Hand-over after the visit to a girder fabricator

The customer welds stiffeners and long fillets on steel girders that are too big to bring to a fixed cell. He wants a tracked mobile welding robot: a crawler that drives to the girder and carries the welding arm, its wire and its power source. Expect 60 a year. Works cost should stay under 70,000 euros.

What it must do:
- Reach at least 1.8 m from the arm's upright axis to its wrist, ahead and to either side. Payload is 8 kg.
- Weld at 500 A, 60 % duty, with 1.2 mm wire from 15 kg reels (EN ISO 544, S 300).
- Follow seams that lie up to 5 mm off the drawing.
- Drive at 3 km/h, up ramps of 1 in 10 and over bars 60 mm high. Mains outlets are only at the welding places, so it needs an hour's driving per shift without them.
- Pass lanes 1.65 m wide.

What it meets on site:
- Supply: 380 V three-phase, 63 A.
- Crane: four-leg sling with 3.25 t shackles (EN 13889, 19 mm pin). Total mass at most 1,250 kg. It must be safe if only two legs pull.
- Dry halls, with spatter and grinding dust everywhere.
- The operator wants to hang up 25 kg of coiled cable.

Safety: any stop button halts both travel and arm, to ISO 13849-1 PL d. Restart only from outside the arm's reach.

About us: we are a machine builder with our own fabrication and machining shop. Permanent dies can't be paid off at this number, and our gear shop cuts only spur gears.

# The design

**What the brief loads**

I size the running gear and the lifting points for the mass limit: 1,250 kg, or 12.3 kN. Four cases govern: turning on the spot, one track frame standing on a single axle, the arm stretched level with 8 kg, and a crane lift on two legs.

**Where the weight stands**

The tracks are 230 wide on a gauge of 1,230, with the hull between them. Fender trays cover them, and the width over the trays' edge trims is 1,478.

The arm's column stands on the centreline, 350 ahead of the middle. Mounted 300 to one side, an arm of 1.8 m would reach only 0.76 m past the far tray; from the centre it reaches 1.06 m past both.

The power source is 598 high, but the hull has only 576 between its floor and the tall rear hood. It therefore goes on a shelf behind. There it balances the arm: 60 kg at 1.0 m against about 155 kg at 0.35 m.

Some 80 kg moves beyond the shoulder. Even if all of it hung 2.0 m to one side, it would shift the common centre by 80 × 2.0 / 1,100 = 0.15 m, with 0.615 m to the track's middle. No stabilising legs are needed.

**Driving without the mains**

Each track has a 3 kW motor, a 30:1 oil-bath gearbox and a 13-tooth sprocket. The rated 386 N m gives 386 / 0.149 = 2.6 kN per track. A ramp of 1 in 10 needs about 2.0 kN from both together, with 6 % rolling resistance. Turning on the spot is harder: 0.7 × 12.3 × 1.008 / 4 = 2.2 kN m, or 1.8 kN per track, and 2.1 kN with rolling.

At 2,000 rpm the sprocket makes 67 rpm and the robot does 3.7 km/h. The hull's floor is 72 above the ground.

Lithium batteries would be far lighter, but the mass limit doesn't need them and the cost aim speaks against them. Six 12 V, 150 Ah lead-acid blocks weigh 240 kg and lie low in the hull.

The track frames are welded up round beams of 50 × 75 box section. Twelve sand-cast iron road wheels run on them, and a bolt above the beam, where a spanner reaches it, tensions the idler.

**Holding 8 kg at two metres**

The links give 75 + 840 + √(1,100² + 195²) = 2,032 to the wrist. Link masses are estimates.

- J1 turns about an upright axis, so acceleration governs. About 140 kg m², with the motor's rotor, at the 1,000 N m peak reaches 210 deg/s in about 0.5 s. Its reducer is rated 490 N m.
- J2 with the arm straight and level: 18 × 0.42 + 32 × 0.83 + 14 × 1.51 + 5 × 1.96 + 8 × 2.16 = 82 kg m, or 0.81 kN m. The drive is rated 780 N m, with a 1,500 N m peak, and the reducer 800. Torch and camera weigh about 2.6 kg, which brings the daily figure to 0.69 kN m.
- J3 with the forearm level needs 0.25 kN m of its 310 N m.
- J4 and J5 need 16 N m for 8 kg centred 0.2 m from the wrist, and have 64 and 25. J6 needs 12 N m at 0.15 m off its axis, and has 17.
- Even at J3's peak, the moment loads the J4 bearing with 2 × 600 N m / 0.105 m = 11.4 kN, against 39 kN static.

The lower arm is a hollow box about 100 deep with 8 mm walls. It sees some 20 MPa at J2's peak. A crash governs: 47 kN from a J2 damper at 0.12 m make 5.6 kN m, or some 75 MPa. For that the A356 must be heat-treated to T6, which the parts list doesn't name yet.

**Leads through turning joints**

Leads laid outside J1 would drag over the hoods through its 340 degrees. Weld cable, gas hose and two harnesses therefore rise through a pipe of 53 bore. A rubber bush holds them in the turret, and about 1.1 m lies free in loops below: 171.5 / 1.1 = 156 degrees a metre, against a cable rating of 180.

The reel rides on the turret, so J1 never twists the wire conduit. The torch cable, 24 thick, passes J4's hollow shaft of 52 bore and the tool flange of 36. No stock bolted crossed roller bearing leaves these bores free within the slim outlines, so J4 and J6 get bearings made to order, and J5 shares J6's size.

**Ends of travel**

J1's stop is a soft steel horn that bends in a crash. J2 and J3 run onto single-use dampers. All are changed after a blow. The castings are meant to stay, which a run onto each stop at full speed must prove.

**Making sixty a year**

Dies are ruled out, so the arm's hollow links are sand-cast in A356 round cores, and the base and turret in grey iron. Machining the links from solid would waste most of each block. The compact wrist housings are milled from blocks.

Hull, hoods, trays and shelf are laser-cut, folded and welded, which needs no tooling. The elbow cover and the cowl are sintered in PA12. We hob the J1 pinion and both J4 spur gears. The wrist needs hypoid and bevel sets, which our gear shop can't cut, so these are bought, as are motors, cycloidal reducers, controller, feeder and torch mount.

**Current, dust and stops**

The branch breakers for power source, controller and charger add up to 40 + 8 + 3 = 51 A of the 63 A. Feeder, conduit coupling and torch stand on insulators, because the wire is live.

Two filtered fans blow air in at the rear, so dust is pushed out. For a 10 K rise, an estimated 526 W / (0.315 Wh/m³K × 10 K) = 167 m³/h is wanted; each fan gives 270 m³/h unobstructed. Trays behind the vents catch spatter.

The hood's button, the pendant's and the radio's are in series, in two channels, ahead of a safety relay. It drops the traction supply, both drives' torque and the arm. Only the radio transmitter resets it.

**Lifting, building and servicing**

Four S355 lugs, 15 thick with eyes of 22, lie in the trays. At 12 kN the neck of 54 × 15 sees 12,000 × 41 / 7,290 = 67 MPa.

The hull is welded first. Running gear, batteries and the equipment rack follow, then the arm's foot, trays and shelf, the rest of the arm, and the hoods last. The rack tips up on a hinge with its units still wired.

**Check against the brief**

- Reach 1.8 m: met, 2,032 mm.
- Payload 8 kg: to be tested. Stretched level, J2 holds about 4 % more than its continuous rating and 1 % more than its reducer's, though well under the drive's peak. With 8 kg the controller keeps the wrist within 1.8 m of the upright axis, where J2 needs about 18 × 0.42 + 32 × 0.83 + 14 × 1.37 + 5 × 1.73 + 8 × 1.93 = 77 kg m, or 0.76 kN m. That is only 3 % under its continuous rating, on estimated link masses, so the motor's heating must be measured there.
- 500 A at 60 %: to be tested. Source and torch mount are rated 500 A, but the torch neck, which has no water cooling, must prove its duty. S 300 reels: met, the holder takes 300 × 103 with a 50.5 bore.
- Seams 5 mm off: to be tested, with a laser seam camera beside the torch.
- 3 km/h: met, 3.7. Ramp: met, 5.2 kN for 2.0. Bars of 60: climbing is to be tested; the gearboxes, the lowest point between the tracks, clear them by 11.
- One hour unplugged: to be tested. Level driving should draw about 19 A, and 19 A × 1 h takes 19 of the 150 Ah. The arm's controller, which must report the arm at rest before the tracks may run, is fed from the mains, so with the tether off it alone would block them. A relay on the rack, held open by the controller's 24 V brake supply, closes when the mains is off, and the arm is thus braked, and gives the enable instead. The controller keeps the brakes released only while the relay's second contact shows the first one open, and otherwise stops arm and arc, so a coil that breaks can't free the tracks while the arm works. The enable has to be proved with the tether off.
- Lane 1.65 m: met, 1,478 with the arm ahead.
- Mass 1,250 kg: estimated at 1,100, to be weighed.
- 380 V, 63 A: met, 51 A.
- Crane: to be proved by a test lift. Two legs alone put 6.1 kN upward on each lug, about half of its 12 kN. Slanting at 45 degrees, a diagonal pair also bends the lug across its 15 mm: 4,500 × 41 / 2,025 = 91 MPa, some 130 MPa in all, against 355. The welds and the hull's 5 mm side must still be worked out for this slant.
- Cable coil: met at rest; jolts while driving are to be tested. With a strap 6 thick, a coil at the hoop's far side would put 250 N × 230 / 420 mm³ = 137 MPa on its foot, in S235, and a jolt that doubles this would bend it. The strap is therefore 10 thick: 250 × 234 / 1,167 = 50 MPa.
- PL d: to be worked out from the parts' failure data and tested on the whole chain; the safety relay is rated PL e.
- Restart only from outside the arm's reach: missed as it stands. The transmitter works from out there, but nothing stops the operator from carrying it closer, so this rests on his instructions. Safety radar on the robot, to PL d, must block the reset while anyone is within the arm's reach. Steel hides whoever stands behind the girder, so a second radar must watch that side while the robot is on the mains. Their places, their fields of view and their way into the reset circuit are still to be worked out. Blind spots left between the two have to be tested, and both add to the works cost.
- Dust and spatter: to be tested, with the fans' flow measured through dust-laden filters.
- Cost: not costed, so the 70,000 euros aren't shown; quotes for the bought parts and our own hours must be added up before release. Lead-acid blocks, sand casting and folded sheet serve it.

I accept some weak spots. Changing the rear batteries means taking off both hoods, unplugging the arm's harnesses and tipping the rack. The made-to-order bearings cost time and money. The arm can reach hoods, trays and post, so the controller must keep it clear; this stays open until its zones are set and tested. The hull is vented and unfit for rain.

The model that follows still lacks both radars, and they hold up its release.

design.py (build123d, millimetres) builds the pieces and their assembly, and ends with product, the parts list, where each made piece names the folder of its shop programs. Its other words: bodies: what moves as one, the first standing still; joins: how the copies of a body hold; joints: a tree, each at 0 in the pose drawn; stops: copies that meet at the end of a range; couples: gears, screws, belts and cables; rolls: how it runs on the floor; cables: drawn only; order: each copy with the way it comes from, and how far; show: about six seconds of the product at work; along: threaded on before the wire is fixed; yearly: how many are made in a year; spec: the ratings, loads, sizes and flows of such a product; drives: what moves each axis; tools: tool points with their payload. Part 1 of 8:

FILE: design.py
"""Tracked mobile welding robot: a crawler with a six-axis hollow-wrist arm, a wire spool and its power source."""

import functools
import math
from bisect import bisect
from collections import namedtuple
from itertools import accumulate

from build123d import *


# ---------------------------------------------------------------- standard parts: cap screws of class 12.9, hexagon bolts of 10.9
PITCH = {3: 0.5, 4: 0.7, 5: 0.8, 6: 1.0, 8: 1.25, 10: 1.5, 12: 1.75, 16: 2.0, 20: 2.5, 24: 3.0}  # ISO 261 coarse
CLEAR = {3: 3.4, 4: 4.5, 5: 5.5, 6: 6.6, 8: 9, 10: 11, 12: 13.5, 16: 17.5, 20: 22}  # ISO 273 medium
CAP_HEAD = {3: 5.5, 4: 7, 5: 8.5, 6: 10, 8: 13, 10: 16, 12: 18, 16: 24}  # ISO 4762
BUTTON_HEAD = {4: (7.6, 2.2), 5: (9.5, 2.75), 6: (10.5, 3.3), 8: (14, 4.4)}  # ISO 7380
HEXAGON = {4: (7, 2.8, 3.2), 6: (10, 4, 5.2), 8: (13, 5.3, 6.8), 10: (16, 6.4, 8.4), 12: (18, 7.5, 10.8), 16: (24, 10, 14.8), 20: (30, 12.5, 18)}  # flats, ISO 4017 head, ISO 4032 nut
NYLON_NUT = {4: 5, 6: 7, 8: 9.2, 16: 19.6, 20: 24}  # height with the insert
PANEL_NUT = {16: (19, 2.8), 20: (24, 3), 22: (27, 4), 25: (30, 3.5), 32: (36, 4.5), 40: (46, 5)}  # pitch 1.5: flats and height
GLANDS, GLAND_THREAD = {16: (18, 21, 6), 20: (24, 24, 10), 25: (29, 27, 16), 32: (36, 31, 20), 40: (45, 36, 22)}, 15  # flats, height and the cable that it grips; long entry thread
CLINCH_HOLE, GREASE_PLUG, GREASE_TAP = 6.4, 8, 12
KEY = {12: (4, 1.5), 14: (5, 2), 19: (6, 2.5), 24: (8, 3)}  # DIN 6885: width and stand-out, by shaft
CENTRE_HOLE = {19: (6, 16), 24: (8, 19)}  # DIN 332 D: thread and depth, by shaft
LEAD_IN = 0.5
DRAFT = 1.5
EDGE_BREAK = 0.3  # the cut edges of all sheet and plate are brushed to this break before bending and coating, and are drawn square

# ---------------------------------------------------------------- running gear
GAUGE = 1230
TRACK_W, TRACK_PITCH, TRACK_LINKS = 230, 72, 41
TRACK_INNER, TRACK_BACK, TRACK_OUTER = 140, 156, 170  # radii round the end wheels
WHEELBASE = 1008
AXLE_Z = TRACK_OUTER
SPROCKET_Y, IDLER_Y = -WHEELBASE / 2, WHEELBASE / 2
SPROCKET_TEETH, SPROCKET_T, SPROCKET_TIP = 13, 12, 156
SPROCKET_PCD, SPROCKET_PILOT = 90, 60
WHEEL_D, WHEEL_Z = 160, 109  # the wheels sink 1 into the rubber
WHEEL_YS = (-240, 0, 240)
WHEEL_SEAT = 60  # from the track's middle to a road wheel's bearing
WHEEL_RIM, WHEEL_HUB, WHEEL_WEB = (-20, 40), (-5, 29), 20  # along the axle, from the bearing's inner face
IDLER_RIM, IDLER_HUB, IDLER_WEB = (-8, 28), (-9, 29), 10
WHEEL_RIM_T = 9
IDLER_RIM_T = 18  # it spans from spoke to spoke when the track strikes an obstacle
HUB_D, HUB_SHOULDER = 72, 45
WHEEL_BEARING, HUB_BORE = (25, 52, 20.6), 51.985  # 3205-2RS and its M7 seat
AXLE_D, AXLE_HALF = 30, 85
SHAFT_GROOVE, BORE_GROOVE = (23.9, 1.3), (55, 2.15)  # DIN 471 for 25, DIN 472 for 52
IDLER_HEAD, SPACER = (40, 10, 32), (25.2, 32)  # diameter, thickness and flats; bore and diameter
BEAM_W, BEAM_H, BEAM_WALL, BEAM_Z, BEAM_CAP_T = 50, 75, 4, 85, 3
BEAM_REAR, BEAM_STEP, BEAM_FRONT = -325, -10, 275
OUTRIGGER, OUTRIGGER_WALL, OUTRIGGER_Z, OUTRIGGER_YS = 50, 5, 135, (-120, 120)
MOUNT_W, MOUNT_T, MOUNT_ZS = 76, 10, (82, 202)
MOUNT_BOLTS = [(y, z) for y in (-20, 20) for z in (99, 185)]
NOSE_T, TENSION_Z, TENSION_EAR = 12, 244, 18  # the tension bolt lies over the beam, where a spanner clears the wheels
TONGUE, TONGUE_WALL, TONGUE_Z, TONGUE_L, TONGUE_PLAY = (40, 60), 5, 194, 230, 0.5  # it slides on the upper beam's floor
GUIDE_STRIP, TONGUE_SCREW_YS = (30, 6), (140, 220)  # the strip over the tongue, and the set screws that clamp it down
FORK_Y, FORK_T, FORK_W, FORK_H, FORK_END = 335, 8, 130, 104, 540
FORK_WEB_T = 15  # the web carries the idler's moment from the legs to the tongue, in torsion
FORK_LAP, FORK_CORNER = 6, (31, 54)  # the legs' lap on the web, and their corner, cut back to clear the road wheels
SPACER_L = (FORK_W - 2 * FORK_T - WHEEL_BEARING[2]) / 2
GEARBOX_W, GEARBOX_YS, GEARBOX_ZS = 107, (-680, -340), (78, 310)
GEARBOX_BOLTS = [(SPROCKET_Y + y, AXLE_Z + z) for y in (-70, 70) for z in (-68, 68)]
GEARBOX_BOSS, TRACK_MOTOR_AT, TRACK_RATIO = 90, (-410, 215), 30
DOUBLER_T, GEARBOX_RIB_Y = 10, -325  # the plate that backs the hull's side at a gearbox, and the rib at its end

# ---------------------------------------------------------------- hull
HULL_HALF, HULL_T, HULL_FLOOR, HULL_TOP = 490, 5, 72, 440  # the hull's nose stands ahead of the tracks, and passes over a step of 70
HULL_REAR, HULL_FRONT, REAR_T = -615, 690, 10
HULL_IN, FLOOR_Z = HULL_HALF - HULL_T, HULL_FLOOR + HULL_T
RIB_T, DRAINS = 8, [(0, -450), (0, 350), (0, 620)]
DECK_T, DECK_HALF, DECK_OPEN = 6, 507, 455
DECK_Z = HULL_TOP + DECK_T
DECK_SCREW_X = 499
DECK_SCREW_YS, TRAY_SCREW_Y = (-520, -280, -40, 60, 300, 500), 660
SKIN, SKIN_R = 2, 2
HOOD_Z, HOOD_FOOT, HOOD_SLOPE, HOOD_SPLIT = DECK_Z + SKIN, 484, 48, 10
REAR_HOOD_TOP, FRONT_HOOD_TOP = 655, 550
NOSE_Y, NOSE_CORNER, TURRET_HOLE = 598, 80, 440
INSERT_HALF, INSERT_SCREWS = 248, [(x, y) for x in (-234, 234) for y in (40, 320)]
HANDLE_Y, HANDLE_DOWN, HANDLE_CUT = -45, 105, (72, 62)
VENT_Y, VENT_PITCH, VENT_D, VENT_COUNT = 320, 14, 7, (24, 5)
BAFFLE_X, BAFFLE_ZS, BAFFLE_L, BAFFLE_LAP = 407, (464, 514), 356, 12  # the tray behind the vents: its back, floor and top, length, and lap on the hood
GROMMET_AT, HOOD_GROMMET, RACK_GROMMET = (345, 532), (50, 7), (32, 20)  # hole and bore
STOP_AT, REAR_HANDLE_AT, AERIAL_AT = (-280, 610), (30, 590), (-220, -500)
FAN_SPOTS, FAN, FAN_T, FAN_BORE, FAN_HUB, FAN_PITCH = [(x, 572) for x in (-150, 150)], 140, 38, 135, 56, 124.5
FAN_SCREWS = [(s * FAN_PITCH / 2, e * FAN_PITCH / 2) for s in (-1, 1) for e in (-1, 1)]
GRILLE_HOLE, GRILLE_PITCH, FILTER_T = 8, 10, 8
EARTH_HULL, EARTH_REAR, EARTH_FRONT, EARTH_BULKHEAD = (-290, 395), (-215, 475), (-300, 60), (-300, 190)  # studs on the rear wall, under both hoods and on a bulkhead
BEACON_AT = (215, -300)
TRAY_Z, TRAY_IN, TRAY_OUT, TRAY_RIM = 364, 510, 737, 85
TRAY_REAR_R, TRAY_FRONT_R = 130, 60
TRAY_PAD_L, TRAY_PAD_T, TRAY_PAD_Z = 50, 8, 372
GUSSET_T, GUSSET_BOLTS, GUSSET_TRAY_BOLT = 5, [(385, 425), (468, 385)], (526, 425)
LATCH_AT, LATCH_REACH, LATCH_SCREWS, LATCH_T, KEEPER_Z = (428, 412), 56, [(-15, 0), (15, 0)], 2, 468
VALVE_AT = (270, 418)
PANEL_W, PANEL_H, PANEL_R, PANEL_Z, PANEL_T = 976, 368, 100, 258, 3.8
PANEL_RIM, PANEL_BEVEL, PANEL_RISE = 24, 36, 36
PANEL_SCREWS = [(x, s * (PANEL_H / 2 - 11)) for x in (-380, -130, 130, 380) for s in (-1, 1)] + [(s * (PANEL_W / 2 - 11), z) for s in (-1, 1) for z in (-75, 75)]
LAMP_X, LAMP_W, LAMP_H, LAMP_STUDS = 300, 145, 84, [(-45, 0), (45, 0)]
ARM_Y, SEAT_Z, SEAT_T, SEAT_W, SEAT_L = 350, 250, 24, 350, 450
SEAT_PLATE, SEAT_LANE, SEAT_HOLES = 25, 330, [(x, y) for x in (-130, 130) for y in (-210, 210)]  # the plate, its milled lane and its lifting holes
BULKHEAD_YS, WEB_X = (ARM_Y - 194, ARM_Y + 194), 160
SEAT_WAY, LOOP_GLANDS = 190, {"weld": (125, 108, 32), "gas": (125, 165, 20)}  # the ways into the loop chamber under the seat: from the arm's base, and through the rear bulkhead (x, z, thread)
BASE_BOLTS = [(x, y) for x in (-125, 125) for y in (-125, 125)]
BASE_DOWELS = [(-130, 0), (130, 0)]
BAR, BAR_YS, RACK_Z, RACK_T, RACK_HALF, RACK_YS = 25, (-560, 55), 360, 5, 450, (-575, 70)
LIFT_YS, LIFT_T, LIFT_TAIL, LIFT_RIB_W = (BAR_YS[0], 600), 15, (6, 345), 60  # the lifting lugs stand in line with the rack's rear bar, and with a rib each at the front
LIFT_EYE_AT, LIFT_EYE, LIFT_EAR_R, LIFT_ROOM = (58, 405), 22, 27, 3  # the eye, out from the hull's side, takes the 19 pin of an EN 13889 shackle of 3.25 t; room in the tray's slot
RACK_SCREWS = [(x, y) for x in (-400, 400) for y in BAR_YS]
RACK_PIVOT, RACK_TILT, RACK_LOCK, RACK_EYE_AT = (-575, 420), 75, 32, (0, 22)  # y and z of its hinge, how far it tips up, the radius of its lock holes, and its lifting eye
RACK_EAR, RACK_LUG_T, RACK_PLAY = (55, 14), 12, 1  # an ear's length and its rim round the hinge
PIVOT_SCREW = (10, 10, 8, 13)  # ISO 7379: the shoulder's diameter and length, the thread and its length
EYE_BOLT_D = 8  # thread, major diameter
EYE_BOLT_PITCH = 1.25  # thread pitch
EYE_BOLT_L = 13  # thread length below the collar
EYE_BOLT_COLLAR = 20  # collar diameter
EYE_BOLT_E = 6  # collar height
EYE_BOLT_OUTER = 36  # ring, outer diameter
EYE_BOLT_INNER = 20  # ring, inner diameter
EYE_BOLT_H = 36  # from the seat to the ring's top
BATTERY, POLES, POLE_H, FUSE_H = (181, 329, 250), [(-50, -125), (50, -125)], 10, 14  # 12 V 150 Ah block
MINUS, PLUS = 0, 1  # which of a block's poles
BATTERY_ROW_Y, BATTERY_ROW_XS, BATTERY_SIDE_X = -135, (-291, -104, 104, 291), 346
STRAP_T, STRAP_W, ROW_BOLT_XS, SIDE_BOLT_Y, WELL_T, ROD_L = 8, 40, (-396, 0, 396), 179, 10, 270
BATTERY_R, BATTERY_ROOM, PACKING_T, PACKING_H = 8, 3, 4, 16  # a case's corners; the room on each side of it, and the sponge strip that is squeezed into this
BOARD, BOARD_AT, BOARD_LIFT = (120, 80, 1.6), (60, -490), 10
BOARD_TERMINALS = {"supply": (-43, 30), "stop": (-25, 30), "pendant": (-2, 30), "mirror": (16, 30), "reset": (29, 30), "beacon": (-43, -30), "lamps": (-30, -30), "radio": (-12, -30), "relay": (24, -30)}
BOARD_HOLES = [(x, y) for x in (-55, 55) for y in (-35, 35)]
# units on the equipment rack: x, y, width, length, height
UNITS = {"Arm controller": (0, -215, 470, 390, 255), "Traction drive": (350, -400, 150, 190, 70), "Charger": (340, -165, 150, 220, 80), "Vision computer": (-340, -190, 150, 150, 60),
         "Converter": (-340, -25, 110, 100, 45), "Contactor": (215, -500, 70, 60, 75), "Radio receiver": (-205, -490, 90, 70, 40), "Hood socket": (-80, -490, 80, 50, 40), "Network switch": (340, 2, 110, 50, 30),
         "Safety relay": (150, -490, 45, 90, 70), "Travel relay": (-140, -490, 30, 50, 35)}
UNIT_BASE_T = 4
WALL_GLANDS = {"weld": (290, 115, 32), "control": (60, 125, 16)}  # x, z, thread
# The mains box hangs outside on the rear wall. Its rail takes 17 modules of 18: disconnector 3, residual-current breaker 4, three branch breakers 9, earth terminal 1
MAINS_BOX, MAINS_AT, MAINS_FOOT = (330, 190, 110), (-192, 400), 5
MAINS_SCREWS = [(x, z) for x in (-145, 145) for z in (-80, 20)]  # about its middle
MEMBRANE, MEMBRANE_AT = (88, 32), (70, -3)  # its flange for the leads that go into the hull
MAINS_GLANDS = {"mains": (52, 40), "welder": (-18, 25)}  # under it: x and thread
MAINS_SWITCH_X, MAINS_HUB = -126, (22, 16)  # the disconnector, and the hub by which its handle stands in the lid
MOTOR_WAYS = [(255, -337), (-255, -337)]
RACK_WAYS = [(215, -492, 38), (60, -380, 24)]  # x, y, diameter under the units' own cable entries
ISOLATOR_AT = (-300, 230)

# ---------------------------------------------------------------- shelf and power source
SHELF_Z, SHELF_T, SHELF_XS, SHELF_YS, SHELF_LIP = 268, 4, (-320, 462), (-1250, -800), 34
SHELF_ARM, SHELF_ARM_WALL, SHELF_ARM_XS, SHELF_ARM_END, SHELF_FLANGE_T = 60, 4, (-30, 190), -1150, 10
SHELF_BOLTS = [(x, z) for x in (-46, 46) for z in (-45, 45)]
RAIL, RAIL_WALL, RAIL_YS, RAIL_XS = 30, 2, (-1124, -900), (-170, 450)
RAIL_SLOT, RAIL_SLOT_X = (34, 12), 340
POST_AT, POST_D, POST_WALL, POST_ZS, POST_CAP_T = (-232, -1045), 60, 3, (SHELF_Z - SHELF_T - SHELF_ARM, 1262), 6
POST_SOCKET, POST_SOCKET_WALL, POST_SOCKET_L, POST_SOCKET_HOLE = 65, 2, 35, 8
FOOT_PLATE_AT, FOOT_PLATE_R, FOOT_PLATE_T = (-335, -1150), 92, 8
HOOP_R, HOOP_T, HOOP_H, HOOP_LEG, HOOP_HORN = 112, 10, 48, 70, 95
GUARD_XS, GUARD_YS, GUARD_TOP = (-290, -186), (-1172, -1085), 745
GUARD_HOLE, GUARD_PITCH, GUARD_COUNT = 16, (29, 39), (3, 9)
WELDER_AT, WELDER_L, WELDER_W, WELDER_H, WELDER_FOOT = (-178, -1012), 578, 336, 598, 46
WELDER_FEET = [(x, y) for x in (62, 455) for y in (-146, 146)]

# ---------------------------------------------------------------- arm
J2_OUT, J2_UP, LOWER_L, ELBOW_UP, FORE_L, FLANGE_OUT = 75, 450, 840, 195, 1100, 75
HEADING, LEAN, DIP, WRIST_SWING = 177, 24.5, 39, 22

Servo = namedtuple("Servo", "side spigot pcd screw shaft reach stack brake cap")
SERVO_MAIN = Servo(130, 110, 145, 8, 24, 50, 110, 38, 27)  # J1 and J2
SERVO_TRACK = Servo(130, 110, 145, 8, 24, 50, 185, 40, 25)
SERVO_ELBOW = Servo(100, 95, 115, 6, 19, 40, 75, 28, 22)
SERVO_ROLL = Servo(58, 0, 0, 0, 8, 12, 80, 27, 18)  # J4, built onto its gearhead
SERVO_WRIST = Servo(60, 50, 70, 4, 14, 30, 62, 27, 18)  # J5 and J6

Reducer = namedtuple("Reducer", "od flange pcd count screw spigot seat face out_d out_pcd out_count out_screw pilot")
REDUCER_1 = Reducer(222, 20, 204, 8, 8, 182, 18, 55, 154, 120, 9, 10, 76)  # hollow
REDUCER_2 = Reducer(190, 20, 174, 12, 8, 156, 22, 50, 132, 100, 9, 10, 60)
REDUCER_3 = Reducer(145, 16, 130, 12, 6, 114, 20, 42, 100, 74, 8, 8, 44)
SUN_1, SUN_2, SUN_3 = 74, 36, 30  # the reducers' input gears
SUN_GAP, SUN_END, SUN_ROOM = 5, 14, 25  # from the motor's face to an input gear; its end and the floor of the carrier's bore, from the case's seat

Roller = namedtuple("Roller", "bore od width inner_pcd outer_pcd inner_count screw")
ROLLER_4 = Roller(70, 140, 18, 84, 126, 8, 5)
ROLLER_WRIST = Roller(45, 95, 13, 55, 85, 6, 4)  # J5 and J6
SEAL, SEAL_PRESS = (60, 80, 8), 0.3  # DIN 3760 A and its press allowance
PINION_SEAL, WRIST_O_RING = (15, 26, 7), (41, 2)  # DIN 3760 A, and bore and cord
TAPER_JOURNAL, TAPER_PRESS_SEAT = 15.01, 34.99  # press seats of the wrist's taper roller bearings
SHIM = (25, 35, 0.5)  # DIN 988
ARM_DOWEL, TOOL_DOWEL = (6, 20), (4, 12)  # ISO 2338
DOWEL_SLIP = 0.03  # a piece that is lifted off its dowels has its holes this much over their size
DOWEL_PRESS = 0.03  # the holes for a stop's hardened dowels are this much under their size in the casting
DOWEL_SLOT = (7, 6 + DOWEL_SLIP)  # length and width: it takes the second arm dowel of a pair, and lies along their line

# Taper roller bearing 30202; z = 0 is its outer ring's back
TAPER_BORE = 15  # bore
TAPER_OD = 35  # outside diameter
TAPER_T = 11.75  # width in all, back to back
TAPER_B = 11  # width of the inner ring
TAPER_CW = 10  # width of the outer ring
TAPER_RI = 0.6  # inner ring: corner radius at the back, smallest
TAPER_RO = 0.6  # outer ring: corner radius at the back, smallest
TAPER_ROLLER = 4.7  # roller diameter, middle
TAPER_N = 14  # rollers
TAPER_ANGLE = 13.134  # outer raceway from the axis
TAPER_LEAN = 11.067  # roller axis from the shaft's axis
TAPER_APEX = -57.987  # height where the cones meet
TAPER_S = 65.118  # from there to the roller's middle

MODULE, J1_BACKLASH, J4_BACKLASH = 1.5, 0.12, 0.09  # each gear gives half of its pair's backlash
J1_TEETH, J4_TEETH = (30, 110), (20, 112)
J1_CENTRES, J4_CENTRES = MODULE * sum(J1_TEETH) / 2, MODULE * sum(J4_TEETH) / 2
J1_RATIO, J2_RATIO, J3_RATIO, J4_GEARHEAD, J5_RATIO, J6_RATIO = 32.5, 153, 121, 10, 50, 36

# The arm's own ranges: J1 about straight ahead, J2 from upright, J3 from square to the lower arm, J5 as far as the torch cable bends.
J1_SWING, J2_RANGE, J3_RANGE, J5_SWING = 170, (-90, 145), (-190, 80), 101
OVERTRAVEL = 1.5  # degrees from a range's end to its hard stop
# At J2 and J3 a lug of the lower arm meets one of two crash dampers on a dowelled block. The stretched arm with its payload brings 710 and 190 J at full speed.
Damper = namedtuple("Damper", "d length stud reach")
# the dampers' circle and their height over the block's seat; the block's outer corner, and that of the pad under it
Stop = namedtuple("Stop", "span damper radius height corner pad screw thread screws dowel dowels")
STOP_2 = Stop(J2_RANGE, Damper(36, 50, 12, 14), 120, 23, (146, 62), (146, 44), 12, 23, [(122, -12), (122, 12)], (12, 40), [(118, -34), (118, 34)])
STOP_3 = Stop(J3_RANGE, Damper(24, 32, 8, 10), 92, 29, (136, 30), (138, 33), 8, 19, [(120, -19), (120, 19)], (8, 20), [(93, 0), (127, 0)])
STOP_LUG, STOP_GRIP, STUD_ROOM = 10, 30, 3  # half of a lug's angle; the block's thickness under its screws' heads; thread to spare at a damper's stud
STOP_2_TURN, STOP_3_TURN = Rot(0, 0, 270 - sum(J2_RANGE) / 2), Rot(0, 0, 90 + sum(J3_RANGE) / 2)  # each block stands in the middle of the turn that its range leaves
J1_STOP_R, J1_STOP_BOLT, J1_STOP_EAR = 132, 16, (162, 32)  # the bolt's circle and size; the turret's ear, which outlasts a blow on the stop: its reach and half width
J1_STOP, J1_STOP_Z, J1_STOP_FOOT, J1_STOP_SCREWS, J1_STOP_THREAD = (96, 26, 79), 104, 14, [(-37, 0), (37, 0)], 20
J1_HORN_ROOT, J1_HORN_TAPER = 26, 52  # the horn's width on the foot, and the height at which its taper ends

BASE_FOOT, BASE_FOOT_T, BASE_H, BASE_TOP_T, BASE_R, BASE_WALL = 300, 22, 130, 18, 106, 9
BASE_BOX_W, BASE_BOX_H, BASE_WINDOW, BASE_WINDOW_Z = 150, 106, (85, 38), 62  # the rear window's roof and walls carry the J1 stop
CONNECTOR_PLATE_T = 6
CONNECTOR_CUT, CONNECTOR_FLANGE, CONNECTOR_SCREWS = (82, 35), (113, 43, 5), [(x, y) for x in (-51.5, 51.5) for y in (-16, 16)]  # rectangular housing size 16B
CONNECTOR_INSERT, CONNECTOR_GRIP = 12, 36  # how far a connector's insert and its cable clamp stand behind its flange
BASE_PLATE_SCREWS = [(x, z) for x in (-52, 52) for z in (-28, 28)]
PIPE_D, PIPE_BORE, PIPE_FLANGE, PIPE_TOP = 60, 53, (84, 5), 253
TURRET_WAY, TURRET_BUSH, TURRET_COLLAR = 66, (68, 7), (74, 6)  # the turret's bore over the pipe; diameter and height of the bush in it, and of its collar
ARM_HARNESS, J1_SPLAY = 16, 1.5  # the signal harness and the motor harness; how much wider the leads stand at the base's foot than in the bush
J1_LEADS = {"weld": (20, -11, -5), "gas": (10, -9, 14), "signal": (ARM_HARNESS, 8, 10), "motor": (ARM_HARNESS, 11, -10)}  # diameter, and x and y in that bush
TURRET_Z, TURRET_TOP, TURRET_R, TURRET_ROOM = BASE_H + REDUCER_1.face, 262, 130, 243
TURRET_LOBE = (-178, 74)  # back and half width under the J1 motor
SHOULDER_SCREWS = [(-16, -56), (22, -56), (58, -48), (74, -16), (74, 16), (58, 46)]
SHOULDER_DOWELS = [(92, -44), (90, 44)]
DRUM_R, DRUM_YS, DRUM_POCKET, J2_MOTOR_Y = 112, (-70, 10), 192, -25
SPOOL_AT, SPOOL_Y = (-107, 619), 140
SPOOL_D, SPOOL_W, SPOOL_BORE, SPOOL_PIN_R = 300, 103, 50.5, 44.5  # EN ISO 544, S 300
SPOOL_PLATE_Y, SPOOL_PLATE_T, SPOOL_BEND, SPOOL_FOOT_SCREWS = 122, 8, 15, [(-22, 92), (-58, 92)]
APRON_R, APRON_CUT, APRON_SCREWS = 228, (-173, 117, 71), [(84, 82), *SPOOL_FOOT_SCREWS]  # it closes the hood's opening from below
APRON_RIM, HOOD_SKIRT, HALF_RING = 14, 30, 179.6  # heights: the hood's skirt hangs 8 into the apron's rim; the arc of each half
GUIDE_BUSH, FEEDER_BUSH = (16.2, 22, 30, 3.8), (6.2, 9, 18, 1.8)  # insulating bushes: bore, neck, collar and the neck's length
BUSH_T = 3
GUIDE_AT, GUIDE_TILT, GUIDE_OUT = (-330, 725), 28, 60
JUNCTION_AT, JUNCTION, JUNCTION_SCREWS = (-52, 440), (90, 70, 36), [(-24, 0), (24, 0)]
CLAMP_AT = (-205, 405)
MOTOR_GUARD_GAP, MOTOR_GUARD_L, MOTOR_GUARD_SCREW = 70, 118, 103

LOWER_MID, LOWER_WALL = 150, 8  # z runs along the joint axes, from the arm's middle plane outward
# x, y0, y1, z0, z1, fullness, parting
LOWER_ROWS = [(x, y0, y1, z0, z1, 4.5, LOWER_MID) for x, y0, y1, z0, z1 in [
    (-104, -104, 104, 124, 198), (20, -100, 108, 124, 198), (130, -40, 114, 118, 196), (260, 20, 122, 110, 192), (370, 32, 126, 106, 190), (470, 25, 124, 105, 187),
    (580, 9, 108, 105, 184), (680, -17, 88, 104, 182), (760, -52, 76, 102, 180), (825, -70, 71, 100, 180), (911, -71, 71, 100, 180)]]
LOWER_ENDS = dict(start=(104, "z"), end=(71, "z"))
# each end: x, joint face, top of its web, pad radius, opening, cover face, cover radius, cover screws' circle
LowerEnd = namedtuple("LowerEnd", "x face web pad opening top cover pcd")
LOWER_J2 = LowerEnd(0, 120, 138, 76, 126, 202, 78, 142)
LOWER_J3 = LowerEnd(LOWER_L, 92, 110, 56, 94, 184, 60, 107)
LOWER_HOLES, LOWER_HOLE_D = [(700, 36, 103), (215, 62, 112)], 54  # x, y and the wall's outer z at the cable holes
LOWER_SEAT = 18  # spot faces of the joint screws
LUG_ROOTS = [(40, 156, 56, 138), (LOWER_L - 110, LOWER_L - 54, 80, 120)]  # the thick wall under each stop lug: from x to x, half width and top
LOWER_BOSSES, LOWER_BOSS_D, LOWER_BOSS_Z = [(620, 32), (620, 72)], 18, 101  # tapped for a user's own fittings, and empty
LOWER_PADS, LOWER_PAD = [(742, 84), (650, 100)], 26  # on the arm's back: x and their face's y
DRESS_D, CLIP_W, CLIP_T, CLIP_LEG = 28, 20, 3, 24  # the dress pack; its clips' band with its lining, and from the pack's middle to their screw
CLIP_TURNS, CLIP_THREAD = (50, 250), 16  # on those pads, which are tapped through, they lead it outward, clear of the feeder's swing
LID_T = 2

ELBOW_FACE, ELBOW_OPEN, J3_MOTOR_Y, ELBOW_PAD_Z = -50, 40, -14, 83
ELBOW_PAD_SCREWS = [(x, y) for x in (-74, -48) for y in (-24, 20)]
ELBOW_COVER_SCREWS = [(-78, 0), (0, -78), (106, -16), (-56, 54)]
J4_BACK, J4_FLOOR, J4_FRONT, J4_PLATE_T, J4_SEAT, J4_ROOM = 145, 165, 196, 12, 9, 176
J4_OUTLINE = [(-49, 97), (49, 97), (97, 49), (97, -41), (58, -84), (54, -150), (-54, -150), (-58, -84), (-97, -41), (-97, 49)]  # y, z about the J4 axis
J4_PLATE_SCREWS = [(s * y, z) for s in (-1, 1) for y, z in ((37, 89), (89, 37), (89, -37), (44, -138))]
J4_DOWELS = [(-68, 68), (68, 68)]
J4_SEAT_D = ROLLER_4.od + 0.06
GEARHEAD_D, GEARHEAD_L, GEARHEAD_FLANGE, GEARHEAD_PCD = 64, 50, 86, 76
GEARHEAD_SHAFT, GEARHEAD_COLLAR, GEARHEAD_TAP = 14, 17, (5, 12.5)  # the k6 shaft, its shoulder, and its DIN 332 D thread with the depth
J4_PINION, J4_PINION_RECESS, END_WASHER = (11, 27), 20, (5.5, 18, 2)  # from the gearhead's seat; the ISO 7094 washer lies sunk in the pinion's face
END_WASHER_Z = J4_PINION[1] - END_WASHER[2]
GEARHEAD_END = END_WASHER_Z - 0.5  # the shaft ends short of the washer, so that the screw clamps the pinion
COWL_L, COWL_SCREWS = 137, [(s * 84, z) for s in (-1, 1) for z in (-20, 20)]
COVER_TOP = 117
FEEDER_XS, FEEDER_YS, FEEDER_T, FEEDER_LIP, FEEDER_SLOT = (-355, -36), (-64, 85), 4, 52, (190, 14)
FEEDER_SCREWS = [(x, y) for x in (-310, -110) for y in (-40, 40)]
WIRE_Z = 245  # the feeder's wire line above J3
FEEDER_INLET, FEEDER_PLUG = 70, 24  # how far the conduit's sleeve and the dress pack's plug stand out behind it

FORE_ROOT, FORE_END, FORE_WALL, FORE_BORE = J4_FRONT + J4_SEAT + ROLLER_4.width, 865, 5, 60
# x, bottom, top, half width, fullness
FORE_ROWS = [(x, z0, z1, -w, w, n, 0) for x, z0, z1, w, n in [
    (FORE_ROOT + 8, -52, 52, 52, 2), (300, -52, 53, 52, 2.3), (365, -50, 54, 49, 2.7), (500, -46, 54, 46, 3), (700, -46, 53, 46, 3), (FORE_END, -44, 46, 44, 3)]]
POD_START, POD_HALF, POD_ZS, POD_FLANGE, POD_FLANGE_T = 672, 69, (-111, -28), 81, 22
KEEL_START, KEEL_Z, KEEL_HALF = 446, -58, 12
FORE_PAD_Y, FORE_PAD_W, FORE_PAD_SCREWS = 51, 18, [(678, -10), (724, -10)]  # milled flat, for a hose clamp
POD_SCREWS = [(y, z) for y in (-73, 73) for z in (-94, -45)]
POD_DOWELS = [(y, sum(POD_ZS) / 2) for y in (-73, 73)]
SHAFT_YZS = [(31, -67.5), (-31, -71.5)]  # the J5 and the J6 drive shaft
CASE_BACK, CASE_HALF, CASE_ZS, CASE_ROOM, J5_SEAT = -100, 52, (-93, -45), 95, -49  # from the wrist centre
CASE_FLANGE, CASE_FLANGE_T, CASE_MID = 65, 12, sum(CASE_ZS) / 2
CASE_RELIEFS, CASE_RELIEF_D = [(-22, -68), (-22, 68)], 40  # for the J6 bearing at the ends of J5's range
PINION_BORE_L, PINION_SHANK, PINION_R = 48, 12, 6
BELLOWS_D, BELLOWS_ZS, BELLOWS_HUB = 30, (16, 56), 14  # from the motor's face
CASE_DOWELS = [(y, CASE_MID) for y in (-57.5, 57.5)]
CASE_SCREWS = [(y, z + off) for y, z in CASE_DOWELS for off in (-15, 15)]
CASE_LID_SCREWS, CASE_LID_T = [(38, -38), (38, 38), (-58, 0), (-88, 0)], 3
WRIST_FOOT, WRIST_FOOT_R, WRIST_XS, WRIST_ROOM = (-36, -20), 34, (10, 54), 66
WRIST_D, WRIST_RIM, WRIST_CHIN, WRIST_RELIEF = 104, 3, -44, 100  # the barrel, its rim round the J6 bearing, its underside, and the room over the J5 bearing
RACE_RELIEF, WRIST_SEAL_BORE = 72, 44.4  # clear of a wrist bearing's inner ring; where the O-ring runs
FLANGE_D, FLANGE_T, FLANGE_BORE, BRACKET_T = 68, 8, 36, 3
INSULATOR_T, INSULATOR_BORE, TORCH_FLANGE_T, TORCH_PILOT = 16, 31, 8, 6
TORCH_BODY, NECK_D, NECK_STRAIGHT, NECK_BEND, NECK_R = 178, 20, 430, 22, 60
SWIVEL_D, SWIVEL_L = 30, 90  # the spindle in the torch mount
CAMERA_SCREWS = [(26, 0), (56, 0)]

# ---------------------------------------------------------------- frames
HERE = Location()
TO_X, TO_BACK_X, TO_Y, TO_BACK_Y, DOWN = Rot(0, 90, 0), Rot(0, -90, 0), Rot(-90, 0, 0), Rot(90, 0, 0), Rot(180, 0, 0)
YZ, XZ = Plane.YZ.location, Plane.XZ.location  # sketch planes: (y, z) with x as height, and (x, z) with -y as height
BASE = Pos(0, ARM_Y, SEAT_Z)
TURRET = BASE * Rot(0, 0, HEADING)
LOWER = TURRET * Pos(J2_OUT, 0, J2_UP) * Rot(0, LEAN - 90, 0)
ELBOW = LOWER * Pos(LOWER_L, 0, 0) * Rot(0, 90 - LEAN + DIP, 0)
FORE = ELBOW * Pos(0, 0, ELBOW_UP)
CENTRE = FORE * Pos(FORE_L, 0, 0)
WRIST = CENTRE * Rot(0, 0, WRIST_SWING)
TOOL = WRIST * Pos(FLANGE_OUT, 0, 0)
CUT = Mode.SUBTRACT


# ---------------------------------------------------------------- features, each added to the part that is being built
def polar(radius, degrees):
    return (radius * math.cos(math.radians(degrees)), radius * math.sin(math.radians(degrees)))


def circle_of(diameter, count, start=0):
    return [polar(diameter / 2, start + 360 * k / count) for k in range(count)]


def oblong(x0, x1, y0, y1, radius=0):
    return [(x0, y0, radius), (x1, y0, radius), (x1, y1, radius), (x0, y1, radius)]


def outline(corners):
    """A sketch through corners (x, y) or (x, y, radius)."""
    with BuildSketch(mode=Mode.PRIVATE) as sketch:
        Polygon(*[c[:2] for c in corners], align=None)
        for c in corners:
            if len(c) > 2 and c[2]:
                fillet(sketch.vertices().sort_by_distance((c[0], c[1], 0))[0], c[2])
    return sketch.sketch.faces()[0]


def prism(corners, z0, z1, at=HERE, mode=Mode.ADD, taper=0):
    """Extrudes an outline from z0 to z1 of the frame."""
    face = outline(corners)
    face = face if (face.normal_at().Z > 0) == (z1 > z0) else -face
    extrude(at * Pos(0, 0, z0) * face, amount=abs(z1 - z0), taper=taper, mode=mode)


def block(x0, x1, y0, y1, z0, z1, at=HERE, mode=Mode.ADD, radius=0):
    prism(oblong(x0, x1, y0, y1, radius), z0, z1, at, mode)


def rod(diameter, z0, z1, at=HERE, spots=((0, 0),), mode=Mode.ADD):
    with Locations(*[at * Pos(x, y, (z0 + z1) / 2) for x, y in spots]):
        Cylinder(diameter / 2, abs(z1 - z0), mode=mode)


def holes(diameter, z0, z1, at=HERE, spots=((0, 0),)):
    rod(diameter, z0, z1, at, spots, CUT)


def turned(profile, at=HERE, spots=((0, 0),), mode=Mode.ADD):
    """Revolves a profile of (radius, z) about the frame's z."""
    solid = Solid.revolve(XZ * outline(profile), 360, Axis.Z)
    with Locations(*[at * Pos(x, y) for x, y in spots]):
        add(solid, mode=mode)


def lead_in(diameter, at=HERE, spots=((0, 0),), size=LEAD_IN):
    """A chamfer at the mouth of a bore in the face that the frame stands on."""
    turned([(0, 0), (diameter / 2 + size, 0), (diameter / 2, -size), (0, -size)], at, spots, CUT)


def tapped(size, depth, at, spots=((0, 0),)):
    """Blind threads into the face that the frame stands on, each with its tap drill's run-out and point."""
    core, floor = round(size - PITCH[size], 1) / 2, -depth - 2 * PITCH[size]
    turned([(0, 0), (size / 2, 0), (size / 2, -depth), (core, -depth), (core, floor), (0, floor - 0.6 * core)], at, spots, CUT)


def reamed(size, depth, at, spots=((0, 0),)):
    """Blind dowel holes, each with its pilot drill's run-out and point."""
    core = round(size - 0.2, 1) / 2
    turned([(0, 0), (size / 2, 0), (size / 2, -depth), (core, -depth), (core, -depth - 1), (0, -depth - 1 - 0.6 * core)], at, spots, CUT)


def dowel_slot(spots):
    """The slot at the second of two dowels that stand in a row along x."""
    with BuildSketch(mode=Mode.PRIVATE) as sketch:
        with Locations(spots[1]):
            SlotOverall(*DOWEL_SLOT)
    return sketch.sketch.faces()[0]


def hole_and_slot(z0, z1, at, spots):
    """For a pair of arm dowels: the reamed hole places the piece, and the slot only clocks it."""
    holes(ARM_DOWEL[0], z0, z1, at, spots[:1])
    extrude(at * Pos(0, 0, z0) * dowel_slot(spots), amount=z1 - z0, mode=CUT)


def grease_ways(ways):
    """Drillings into a grease room, each from the face that its frame stands on and tapped for a plug."""
    for at, depth in ways:
        holes(GREASE_PLUG, -GREASE_TAP, 1, at)
        holes(round(GREASE_PLUG - PITCH[GREASE_PLUG], 1), -depth - 1, 0, at)


def keyway(shaft, z0, z1, at=HERE):
    width, out = KEY[shaft]
    block(0, shaft / 2 + out + 0.3, -width / 2, width / 2, z0, z1, at, CUT)


def key(shaft, z0, z1, at=HERE):
    width, out = KEY[shaft]
    block(0, shaft / 2 + out, -width / 2, width / 2, z0, z1, at)


def fold(sheet, a, b, angle, thickness, radius):
    """Adds a bend along a to b of a sheet whose underside lies on that frame, with its metal left of the edge.
    A positive angle folds up. Returns the flange's frame: origin at a, x back along the edge's direction, y away from the bend."""
    length, heading = math.dist(a, b), math.degrees(math.atan2(b[1] - a[1], b[0] - a[0]))
    edge = sheet * Pos(*a) * Rot(0, 0, heading + 180)
    pivot = thickness + radius if angle > 0 else -radius
    strip = outline(oblong(-length, 0, 0, thickness))
    add(edge * Solid.revolve(XZ * strip, abs(angle), Axis((0, 0, pivot), (math.copysign(1, angle), 0, 0))))
    return edge * Pos(0, 0, pivot) * Rot(angle, 0, 0) * Pos(0, 0, -pivot)


def flange(sheet, a, b, angle, length, thickness, radius, spread=(0, 0)):
    """A bend and the flat beyond it, which widens by spread at the a and the b end. Returns the flat's frame."""
    flat, width = fold(sheet, a, b, angle, thickness, radius), math.dist(a, b)
    prism([(-width, 0), (0, 0), (spread[0], length), (-width - spread[1], length)], 0, thickness, flat)
    return flat


def teeth(count, z0, z1, backlash, at=HERE):
    """An involute spur gear of 20 degrees, with a tooth on +x."""
    pitch = MODULE * count / 2
    base, tip, root = pitch * math.cos(math.radians(20)), pitch + MODULE, pitch - 1.25 * MODULE
    involute = lambda r: math.degrees(math.tan(math.acos(base / r)) - math.acos(base / r))
    half = lambda r: math.degrees((math.pi * MODULE - backlash) / 4 / pitch) + involute(pitch) - involute(max(r, base))
    radii, edges = [root, (root + pitch) / 2, pitch, tip], []
    for k in range(count):
        mid, step = 360 * k / count, 360 / count
        up, down = [polar(r, mid - half(r)) for r in radii], [polar(r, mid + half(r)) for r in radii[::-1]]
        edges += [Edge.make_spline([Vector(p) for p in up]), Edge.make_line(up[-1], down[0]), Edge.make_spline([Vector(p) for p in down]), Edge.make_line(down[-1], polar(root, mid + step - half(root)))]
    extrude(at * Pos(0, 0, z0) * Face(Wire(edges)), amount=z1 - z0, dir=Plane(at).z_dir)


# ---------------------------------------------------------------- lofted bodies
def section(x, y0, y1, z0, z1, n, mid, slope):
    """The outline across X at x: y0 to y1 wide at height mid, z0 to z1 high. n: 2 an ellipse, 6 nearly square. Both halves lean in from mid by slope, the draft."""
    y, half, edges = (y0 + y1) / 2, (y1 - y0) / 2, []
    for high in (z1 - mid, z0 - mid):
        lean = min(slope * abs(high), 0.6 * half)
        turns = [k * math.pi / 400 for k in range(401)]
        rise = [abs(math.sin(t)) ** (2 / n) if 0 < k < 400 else 0 for k, t in enumerate(turns)]
        fine = [Vector(x, y + (half - lean * r) * math.copysign(abs(math.cos(t)) ** (2 / n), math.cos(t)), mid + high * r) for t, r in zip(turns, rise)]
        run = [0, *accumulate((b - a).length for a, b in zip(fine, fine[1:]))]
        spots = [(bisect(run, s := run[-1] * k / 12) - 1, s) for k in range(1, 12)]
        points = [fine[0], *(fine[i] + (fine[i + 1] - fine[i]) * ((s - run[i]) / (run[i + 1] - run[i])) for i, s in spots), fine[-1]]
        ways = [Vector(0, -lean, way * high).normalized() * (run[-1] / 12) for way in (1, -1)]
        edges.append(Edge.make_spline(points, ways, parameters=list(range(13)), scale=False))
    return Wire(edges)


def barrel(row, depth):
    """Rows that close an end over depth as a barrel about z."""
    x, y0, y1, z0, z1, n, mid = row
    y, out = (y0 + y1) / 2, []
    for f in (0.12, 0.2, 0.3, 0.4, 0.5, 0.6, 0.7, 0.8, 0.87, 0.93, 0.97, 0.99, 1):
        fz = 1 - (1 - f) ** 4 * 1.3
        out.append((x + depth * (1 - math.sqrt(1 - f * f)), y + (y0 - y) * f, y + (y1 - y) * f, mid + (z0 - mid) * fz, mid + (z1 - mid) * fz, n, mid))
    return out


def even(rows):
    """Rows at even steps, on curves that pass through the given ones and never overshoot them."""
    steps = [math.hypot(b[0] - a[0], max(abs(v - u) for u, v in zip(a[1:5], b[1:5]))) for a, b in zip(rows, rows[1:])]
    rates = [[(v - u) / h for u, v in zip(a, b)] for a, b, h in zip(rows, rows[1:], steps)]
    slopes = [rates[0], *([2 * p * q / (p + q) if p * q > 0 else 0 for p, q in zip(a, b)] for a, b in zip(rates, rates[1:])), rates[-1]]
    out, count = [], min(max(round(sum(steps) / 25), 12), 48)
    for i in range(count):
        s, k = i * sum(steps) / (count - 1), 0
        while k < len(steps) - 1 and s > steps[k]:
            s, k = s - steps[k], k + 1
        t, h = s / steps[k], steps[k]
        out.append([(1 + 2 * t) * (1 - t) ** 2 * a + t * (1 - t) ** 2 * h * p + t * t * (3 - 2 * t) * b + t * t * (t - 1) * h * q for a, b, p, q in zip(rows[k], rows[k + 1], slopes[k], slopes[k + 1])])
    return out

def body(rows, wall=0.0, start=None, end=None, at=HERE):
    """A smooth solid along X through rows (x, y0, y1, z0, z1, n, mid); start and end close it as barrels. With wall: the room inside."""
    if wall:
        slope = lambda k, i: (rows[min(k + 1, len(rows) - 1)][i] - rows[max(k - 1, 0)][i]) / (rows[min(k + 1, len(rows) - 1)][0] - rows[max(k - 1, 0)][0])
        rows = [(r[0], *(r[i] + wall * math.hypot(1, slope(k, i)) * (1 if i % 2 else -1) for i in range(1, 5)), *r[5:]) for k, r in enumerate(rows)]
    for way, how in ((1, start), (-1, end)):
        if how:
            first, *rest = rows[::way]
            rows = (barrel((first[0] + way * wall, *first[1:]), way * (how[0] - wall)) + rest)[::way]
    rows = even(rows)
    near = [(rows[max(k - 1, 0)], rows[min(k + 1, len(rows) - 1)]) for k in range(len(rows))]
    steep = [min(math.hypot(1, max(abs(b[1] - a[1]), abs(b[2] - a[2])) / (b[0] - a[0])), 4) for a, b in near]
    return Solid.make_loft([at * section(*r, math.tan(math.radians(DRAFT)) * s) for r, s in zip(rows, steep)])


def drafted(corners, z0, z1, at=HERE, parting=0, mode=Mode.ADD):
    """An outline drawn out to both sides of a casting's parting."""
    for z in (z0, z1):
        prism(corners, parting, z, at, mode, DRAFT)


def lean(depth):
    """How far a cast wall leans in over that depth."""
    return abs(depth) * math.tan(math.radians(DRAFT))


# ---------------------------------------------------------------- standard parts
@functools.cache
def make_screw(name):
    """An ISO 4762, 7380, 4017 or 4026 screw, a threaded rod, or an ISO 4032, ISO 10511 or clinch nut, by its designation."""
    standard, size = name.split(" M")
    d, length = (*map(int, size.split("x")), 0)[:2]
    shank = [(d / 2, 0), (d / 2, 0.4 - length), (d / 2 - 0.4, -length), (0, -length)]
    with BuildPart() as screw:
        if standard == "ISO4762":
            turned([(0, d), (CAP_HEAD[d] / 2 - d / 10, d), (CAP_HEAD[d] / 2, 0.9 * d), (CAP_HEAD[d] / 2, 0), *shank])
            prism(circle_of(0.92 * d, 6), 0.5 * d, d, mode=CUT)
        elif standard == "ISO7380":
            across, high = BUTTON_HEAD[d]
            turned([(0, high), (0.24 * across, high), (0.45 * across, 0.4 * high), (across / 2, 0.15 * high), (across / 2, 0), *shank])
            prism(circle_of(0.7 * d, 6), 0.4 * high, high, mode=CUT)
        elif standard == "ROD":
            turned([(0, 0), *shank])
        elif standard == "ISO4026":
            turned([(0, 0), *shank])
            prism(circle_of(0.57 * d, 6), -0.35 * d, 0, mode=CUT)
        elif standard == "CLINCH":
            turned([(d / 2, -0.9), (CLINCH_HOLE / 2, -0.9), (CLINCH_HOLE / 2, 0), (4.35, 0), (4.35, 2), (d / 2, 2)])
        else:
            flats, head, nut = HEXAGON[d]
            prism(circle_of(flats / math.cos(math.pi / 6), 6), 0, head if length else nut)
            if length:
                turned([(0, 0), *shank])
            else:
                holes(d, 0, nut)
            if standard == "ISO10511":
                turned([(d / 2, nut), (0.47 * flats, nut), (0.4 * flats, NYLON_NUT[d]), (d / 2, NYLON_NUT[d])])
    return screw.part


def make_ring(bore, od, width):
    with BuildPart() as ring:
        rod(od, 0, width)
        holes(bore, 0, width)
    return ring.part


def race(bore, od, width, play):
    """The parting of a ball bearing's rings, with the balls drawn as a ridge on the inner one."""
    land, ridge = bore / 2 + 0.16 * (od - bore) + play, bore / 2 + 0.34 * (od - bore) + play
    return [(land, 0), (land, 0.3 * width - play), (ridge, 0.3 * width - play), (ridge, 0.7 * width + play), (land, 0.7 * width + play), (land, width)]


def make_inner_ring(bore, od, width):
    with BuildPart() as ring:
        turned([(bore / 2, width), (bore / 2, 0), *race(bore, od, width, 0)])
    return ring.part


def make_outer_ring(bore, od, width):
    with BuildPart() as ring:
        turned([(od / 2, width), (od / 2, 0), *race(bore, od, width, 0.08)])
    return ring.part


def make_circlip(bore, od, thickness, gap):
    with BuildPart() as clip:
        rod(od, 0, thickness)
        holes(bore, 0, thickness)
        block(-gap / 2, gap / 2, -od, 0, 0, thickness, mode=CUT)
    return clip.part


def make_taper_outer_ring():
    slope = math.tan(math.radians(TAPER_ANGLE))
    with BuildPart() as ring:
        Cylinder(TAPER_OD / 2, TAPER_CW, align=(Align.CENTER, Align.CENTER, Align.MIN))
        fillet(ring.edges().filter_by(GeomType.CIRCLE).sort_by(Axis.Z)[0], TAPER_RO)
        Cone(0.04 - TAPER_APEX * slope, 0.04 + (TAPER_CW - TAPER_APEX) * slope, TAPER_CW, align=(Align.CENTER, Align.CENTER, Align.MIN), mode=Mode.SUBTRACT)
    return ring.part


def make_taper_inner_ring():
    half = math.radians(TAPER_ANGLE - TAPER_LEAN)  # the roller's own taper
    slope = math.tan(math.radians(TAPER_LEAN) - half)
    long = 0.68 * TAPER_B
    low, high = TAPER_T - 0.87 * TAPER_B, TAPER_T - 0.19 * TAPER_B  # the raceway lies between two ribs
    r_low, r_high = (low - TAPER_APEX) * slope + 0.05, (high - TAPER_APEX) * slope + 0.05
    cage = (TAPER_BORE + TAPER_OD) / 4 + 0.2 * TAPER_ROLLER
    flare = 0.41 * TAPER_B * math.tan(math.radians(TAPER_LEAN))
    with BuildPart() as ring:
        with Locations((0, 0, (low + high) / 2)):
            Cone(cage - flare, cage + flare, 0.82 * TAPER_B)
            Cone(cage - flare - 0.12 * TAPER_ROLLER, cage + flare - 0.12 * TAPER_ROLLER, 0.82 * TAPER_B, mode=Mode.SUBTRACT)
        with Locations(*[Rot(0, 0, 360 * k / TAPER_N) * Pos(0, 0, TAPER_APEX) * Rot(0, TAPER_LEAN, 0) * Pos(0, 0, TAPER_S) for k in range(TAPER_N)]):
            Cone((TAPER_S - long / 2) * math.tan(half), (TAPER_S + long / 2) * math.tan(half), long)
        with BuildSketch(Plane.XZ):
            Polygon((TAPER_BORE / 2, TAPER_T - TAPER_B), (r_low + 0.12 * TAPER_ROLLER, TAPER_T - TAPER_B), (r_low + 0.12 * TAPER_ROLLER, low), (r_low, low), (r_high, high),
                    (r_high + 0.35 * TAPER_ROLLER, high), (r_high + 0.35 * TAPER_ROLLER, TAPER_T), (TAPER_BORE / 2, TAPER_T), align=None)
        revolve(axis=Axis.Z)
        fillet(ring.edges().filter_by(GeomType.CIRCLE).group_by(Axis.Z)[-1].sort_by(SortBy.RADIUS)[0], TAPER_RI)
    return ring.part


def make_dowel(diameter=10, length=30):
    r, end = diameter / 2, diameter / 10
    with BuildPart() as dowel:
        turned([(0, 0), (r - end, 0), (r, end), (r, length - end), (r - end, length), (0, length)])
    return dowel.part


def make_o_ring(bore, cord):
    with BuildPart() as ring:
        Torus((bore + cord) / 2, cord / 2)
    return ring.part


def make_insulating_bush(bore, neck, collar, length):
    """Its collar lies on z = 0, and its neck goes into the hole below."""
    with BuildPart() as bush:
        turned([(bore / 2, -length), (neck / 2, -length), (neck / 2, 0), (collar / 2, 0), (collar / 2, BUSH_T), (bore / 2, BUSH_T)])
    return bush.part


def make_shaft_seal(bore, od, width):
    """DIN 3760 A; z = 0 is its closed face."""
    rim, wall, lip = (od + SEAL_PRESS) / 2, (od - bore) / 8, bore / 2 + 0.15 * (od - bore)
    with BuildPart() as seal:
        turned([(bore / 2, 0), (rim, 0), (rim, width), (od / 2 - wall, width), (od / 2 - wall, wall), (lip, wall), (lip, width - 1.5), (bore / 2, width - 1.5)])
    return seal.part


def make_grommet(hole, bore, sheet):
    """z = 0 is the sheet's near face."""
    with BuildPart() as grommet:
        r, lip = hole / 2, hole / 2 + hole / 10
        turned([(bore / 2, -1), (r - 3, -4), (lip, -4), (lip, 0), (r, 0), (r, sheet), (lip, sheet), (lip, sheet + 4), (r - 3, sheet + 4), (bore / 2, sheet + 1)])
    return grommet.part


def make_bush(hole, bore, length, squeeze):
    """A split rubber bush with a web that grips the cable; it is that much larger than its hole."""
    r, middle = (hole + squeeze) / 2, length / 2
    with BuildPart() as bush:
        turned([(r - 4, 0), (r - 1, 0), (r, 1), (r, length - 1), (r - 1, length), (r - 4, length), (bore / 2, middle + 2), (bore / 2, middle - 2)])
    return bush.part


def make_roller_inner(size):
    with BuildPart() as ring:
        rod((size.bore + size.od) / 2 - 0.5, 0, size.width)
        holes(size.bore, 0, size.width)
        holes(CLEAR[size.screw], 0, size.width, spots=circle_of(size.inner_pcd, size.inner_count))
    return ring.part


def make_roller_outer(size):
    with BuildPart() as ring:
        rod(size.od, 0, size.width)
        holes((size.bore + size.od) / 2, 0, size.width)
        holes(CLEAR[size.screw], 0, size.width, spots=circle_of(size.outer_pcd, 8, 22.5))
        holes(CAP_HEAD[size.screw] + 1, size.width - size.screw - 0.4, size.width, spots=circle_of(size.outer_pcd, 8, 22.5))
    return ring.part


# A servo motor's flange face lies on z = 0, its shaft points along +z with the key on +x, and its plugs are on +y.
def servo_section(size):
    return circle_of((size.side - 2) / math.cos(math.pi / 8), 8, 22.5)


def make_stator(size):
    half = size.side / 2
    with BuildPart() as stator:
        prism(servo_section(size), -size.stack, 0)
        if size.spigot:
            block(-half, half, -half, half, -2 * size.screw + 2, 0, radius=size.screw)
            turned([(0, 0), (size.spigot / 2, 0), (size.spigot / 2, 2.5), (size.spigot / 2 - LEAD_IN, 3), (0, 3)])
            holes(CLEAR[size.screw], -2 * size.screw, 0, spots=circle_of(size.pcd, 4, 45))
        if size.side > 60:
            block(-18, 18, half - 2, half + 16, 6 - size.stack, 42 - size.stack, radius=3)
        holes(0.55 * size.side + 1, -size.stack, -16)
        holes(size.shaft + 0.1, -16, 3)
    return stator.part


def make_rotor(size):
    with BuildPart() as rotor:
        turned([(0, size.reach), (size.shaft / 2 - 1, size.reach), (size.shaft / 2, size.reach - 1), (size.shaft / 2, -16.2), (0.275 * size.side, -16.2), (0.275 * size.side, 0.2 - size.stack),
                (size.shaft / 2, 0.2 - size.stack), (size.shaft / 2, -size.stack - size.brake), (3, -size.stack - size.brake), (3, -size.stack - size.brake - 8), (0, -size.stack - size.brake - 8)])
        if size.shaft in KEY:
            key(size.shaft, 0.25 * size.reach, size.reach - 3)
        if size.shaft in CENTRE_HOLE:
            thread, depth = CENTRE_HOLE[size.shaft]
            holes(thread, size.reach - depth, size.reach)
    return rotor.part


def make_brake(size):
    with BuildPart() as brake:
        prism(servo_section(size), -size.stack - size.brake, -size.stack)
        holes(size.shaft + 0.1, -size.stack - size.brake, -size.stack)
    return brake.part


def make_encoder(size):
    top, radius = -size.stack - size.brake, 0.36 * size.side
    with BuildPart() as encoder:
        turned([(3.2, top), (radius, top), (radius - 2, top - size.cap, 4), (0, top - size.cap), (0, top - 9), (3.2, top - 9)])
    return encoder.part


# A cycloidal reducer's case seats on z = 0, with its spigot below and its output face above.
def make_reducer_case(size):
    with BuildPart() as case:
        inner, spigot = size.out_d / 2 + 0.1, size.spigot / 2 - 0.07
        turned([(inner, -size.seat), (spigot - 1, -size.seat), (spigot, 1 - size.seat), (spigot, 0), (size.od / 2, 0), (size.od / 2, size.flange), (spigot, size.flange), (spigot, size.face - 6), (inner, size.face - 6),
                (inner, 26), (inner + 4, 26), (inner + 4, 2), (inner, 2)])
        holes(CLEAR[size.screw], 0, size.flange, spots=circle_of(size.pcd, size.count, 180 / size.count))
    return case.part


def crank_gears(size, sun):
    """The diameter and the places of the three spur gears that the input gear turns."""
    diameter = min(size.out_d / 2 - sun / 2 - 2, 44)
    return diameter, circle_of(sun + diameter + 0.6, 3, 60)


def make_reducer_carrier(size, sun):
    with BuildPart() as carrier:
        rim = size.out_d / 2
        turned([(0, 12 - size.seat), (rim, 12 - size.seat), (rim, 2.1), (rim + 4, 2.1), (rim + 4, 25.9), (rim, 25.9), (rim, size.face), (0, size.face)])
        holes(12, 12 - size.seat, 14, spots=crank_gears(size, sun)[1])
        if size is REDUCER_1:
            holes(sun + 0.4, -size.seat, size.face)
            holes(sun + 6.4, 17.8, 26.2)
        else:
            holes(sun + 2, -size.seat, SUN_ROOM)
        holes(size.pilot, size.face - 6, size.face)
        holes(size.out_screw, size.face - 2 * size.out_screw, size.face, spots=circle_of(size.out_pcd, size.out_count))
    return carrier.part
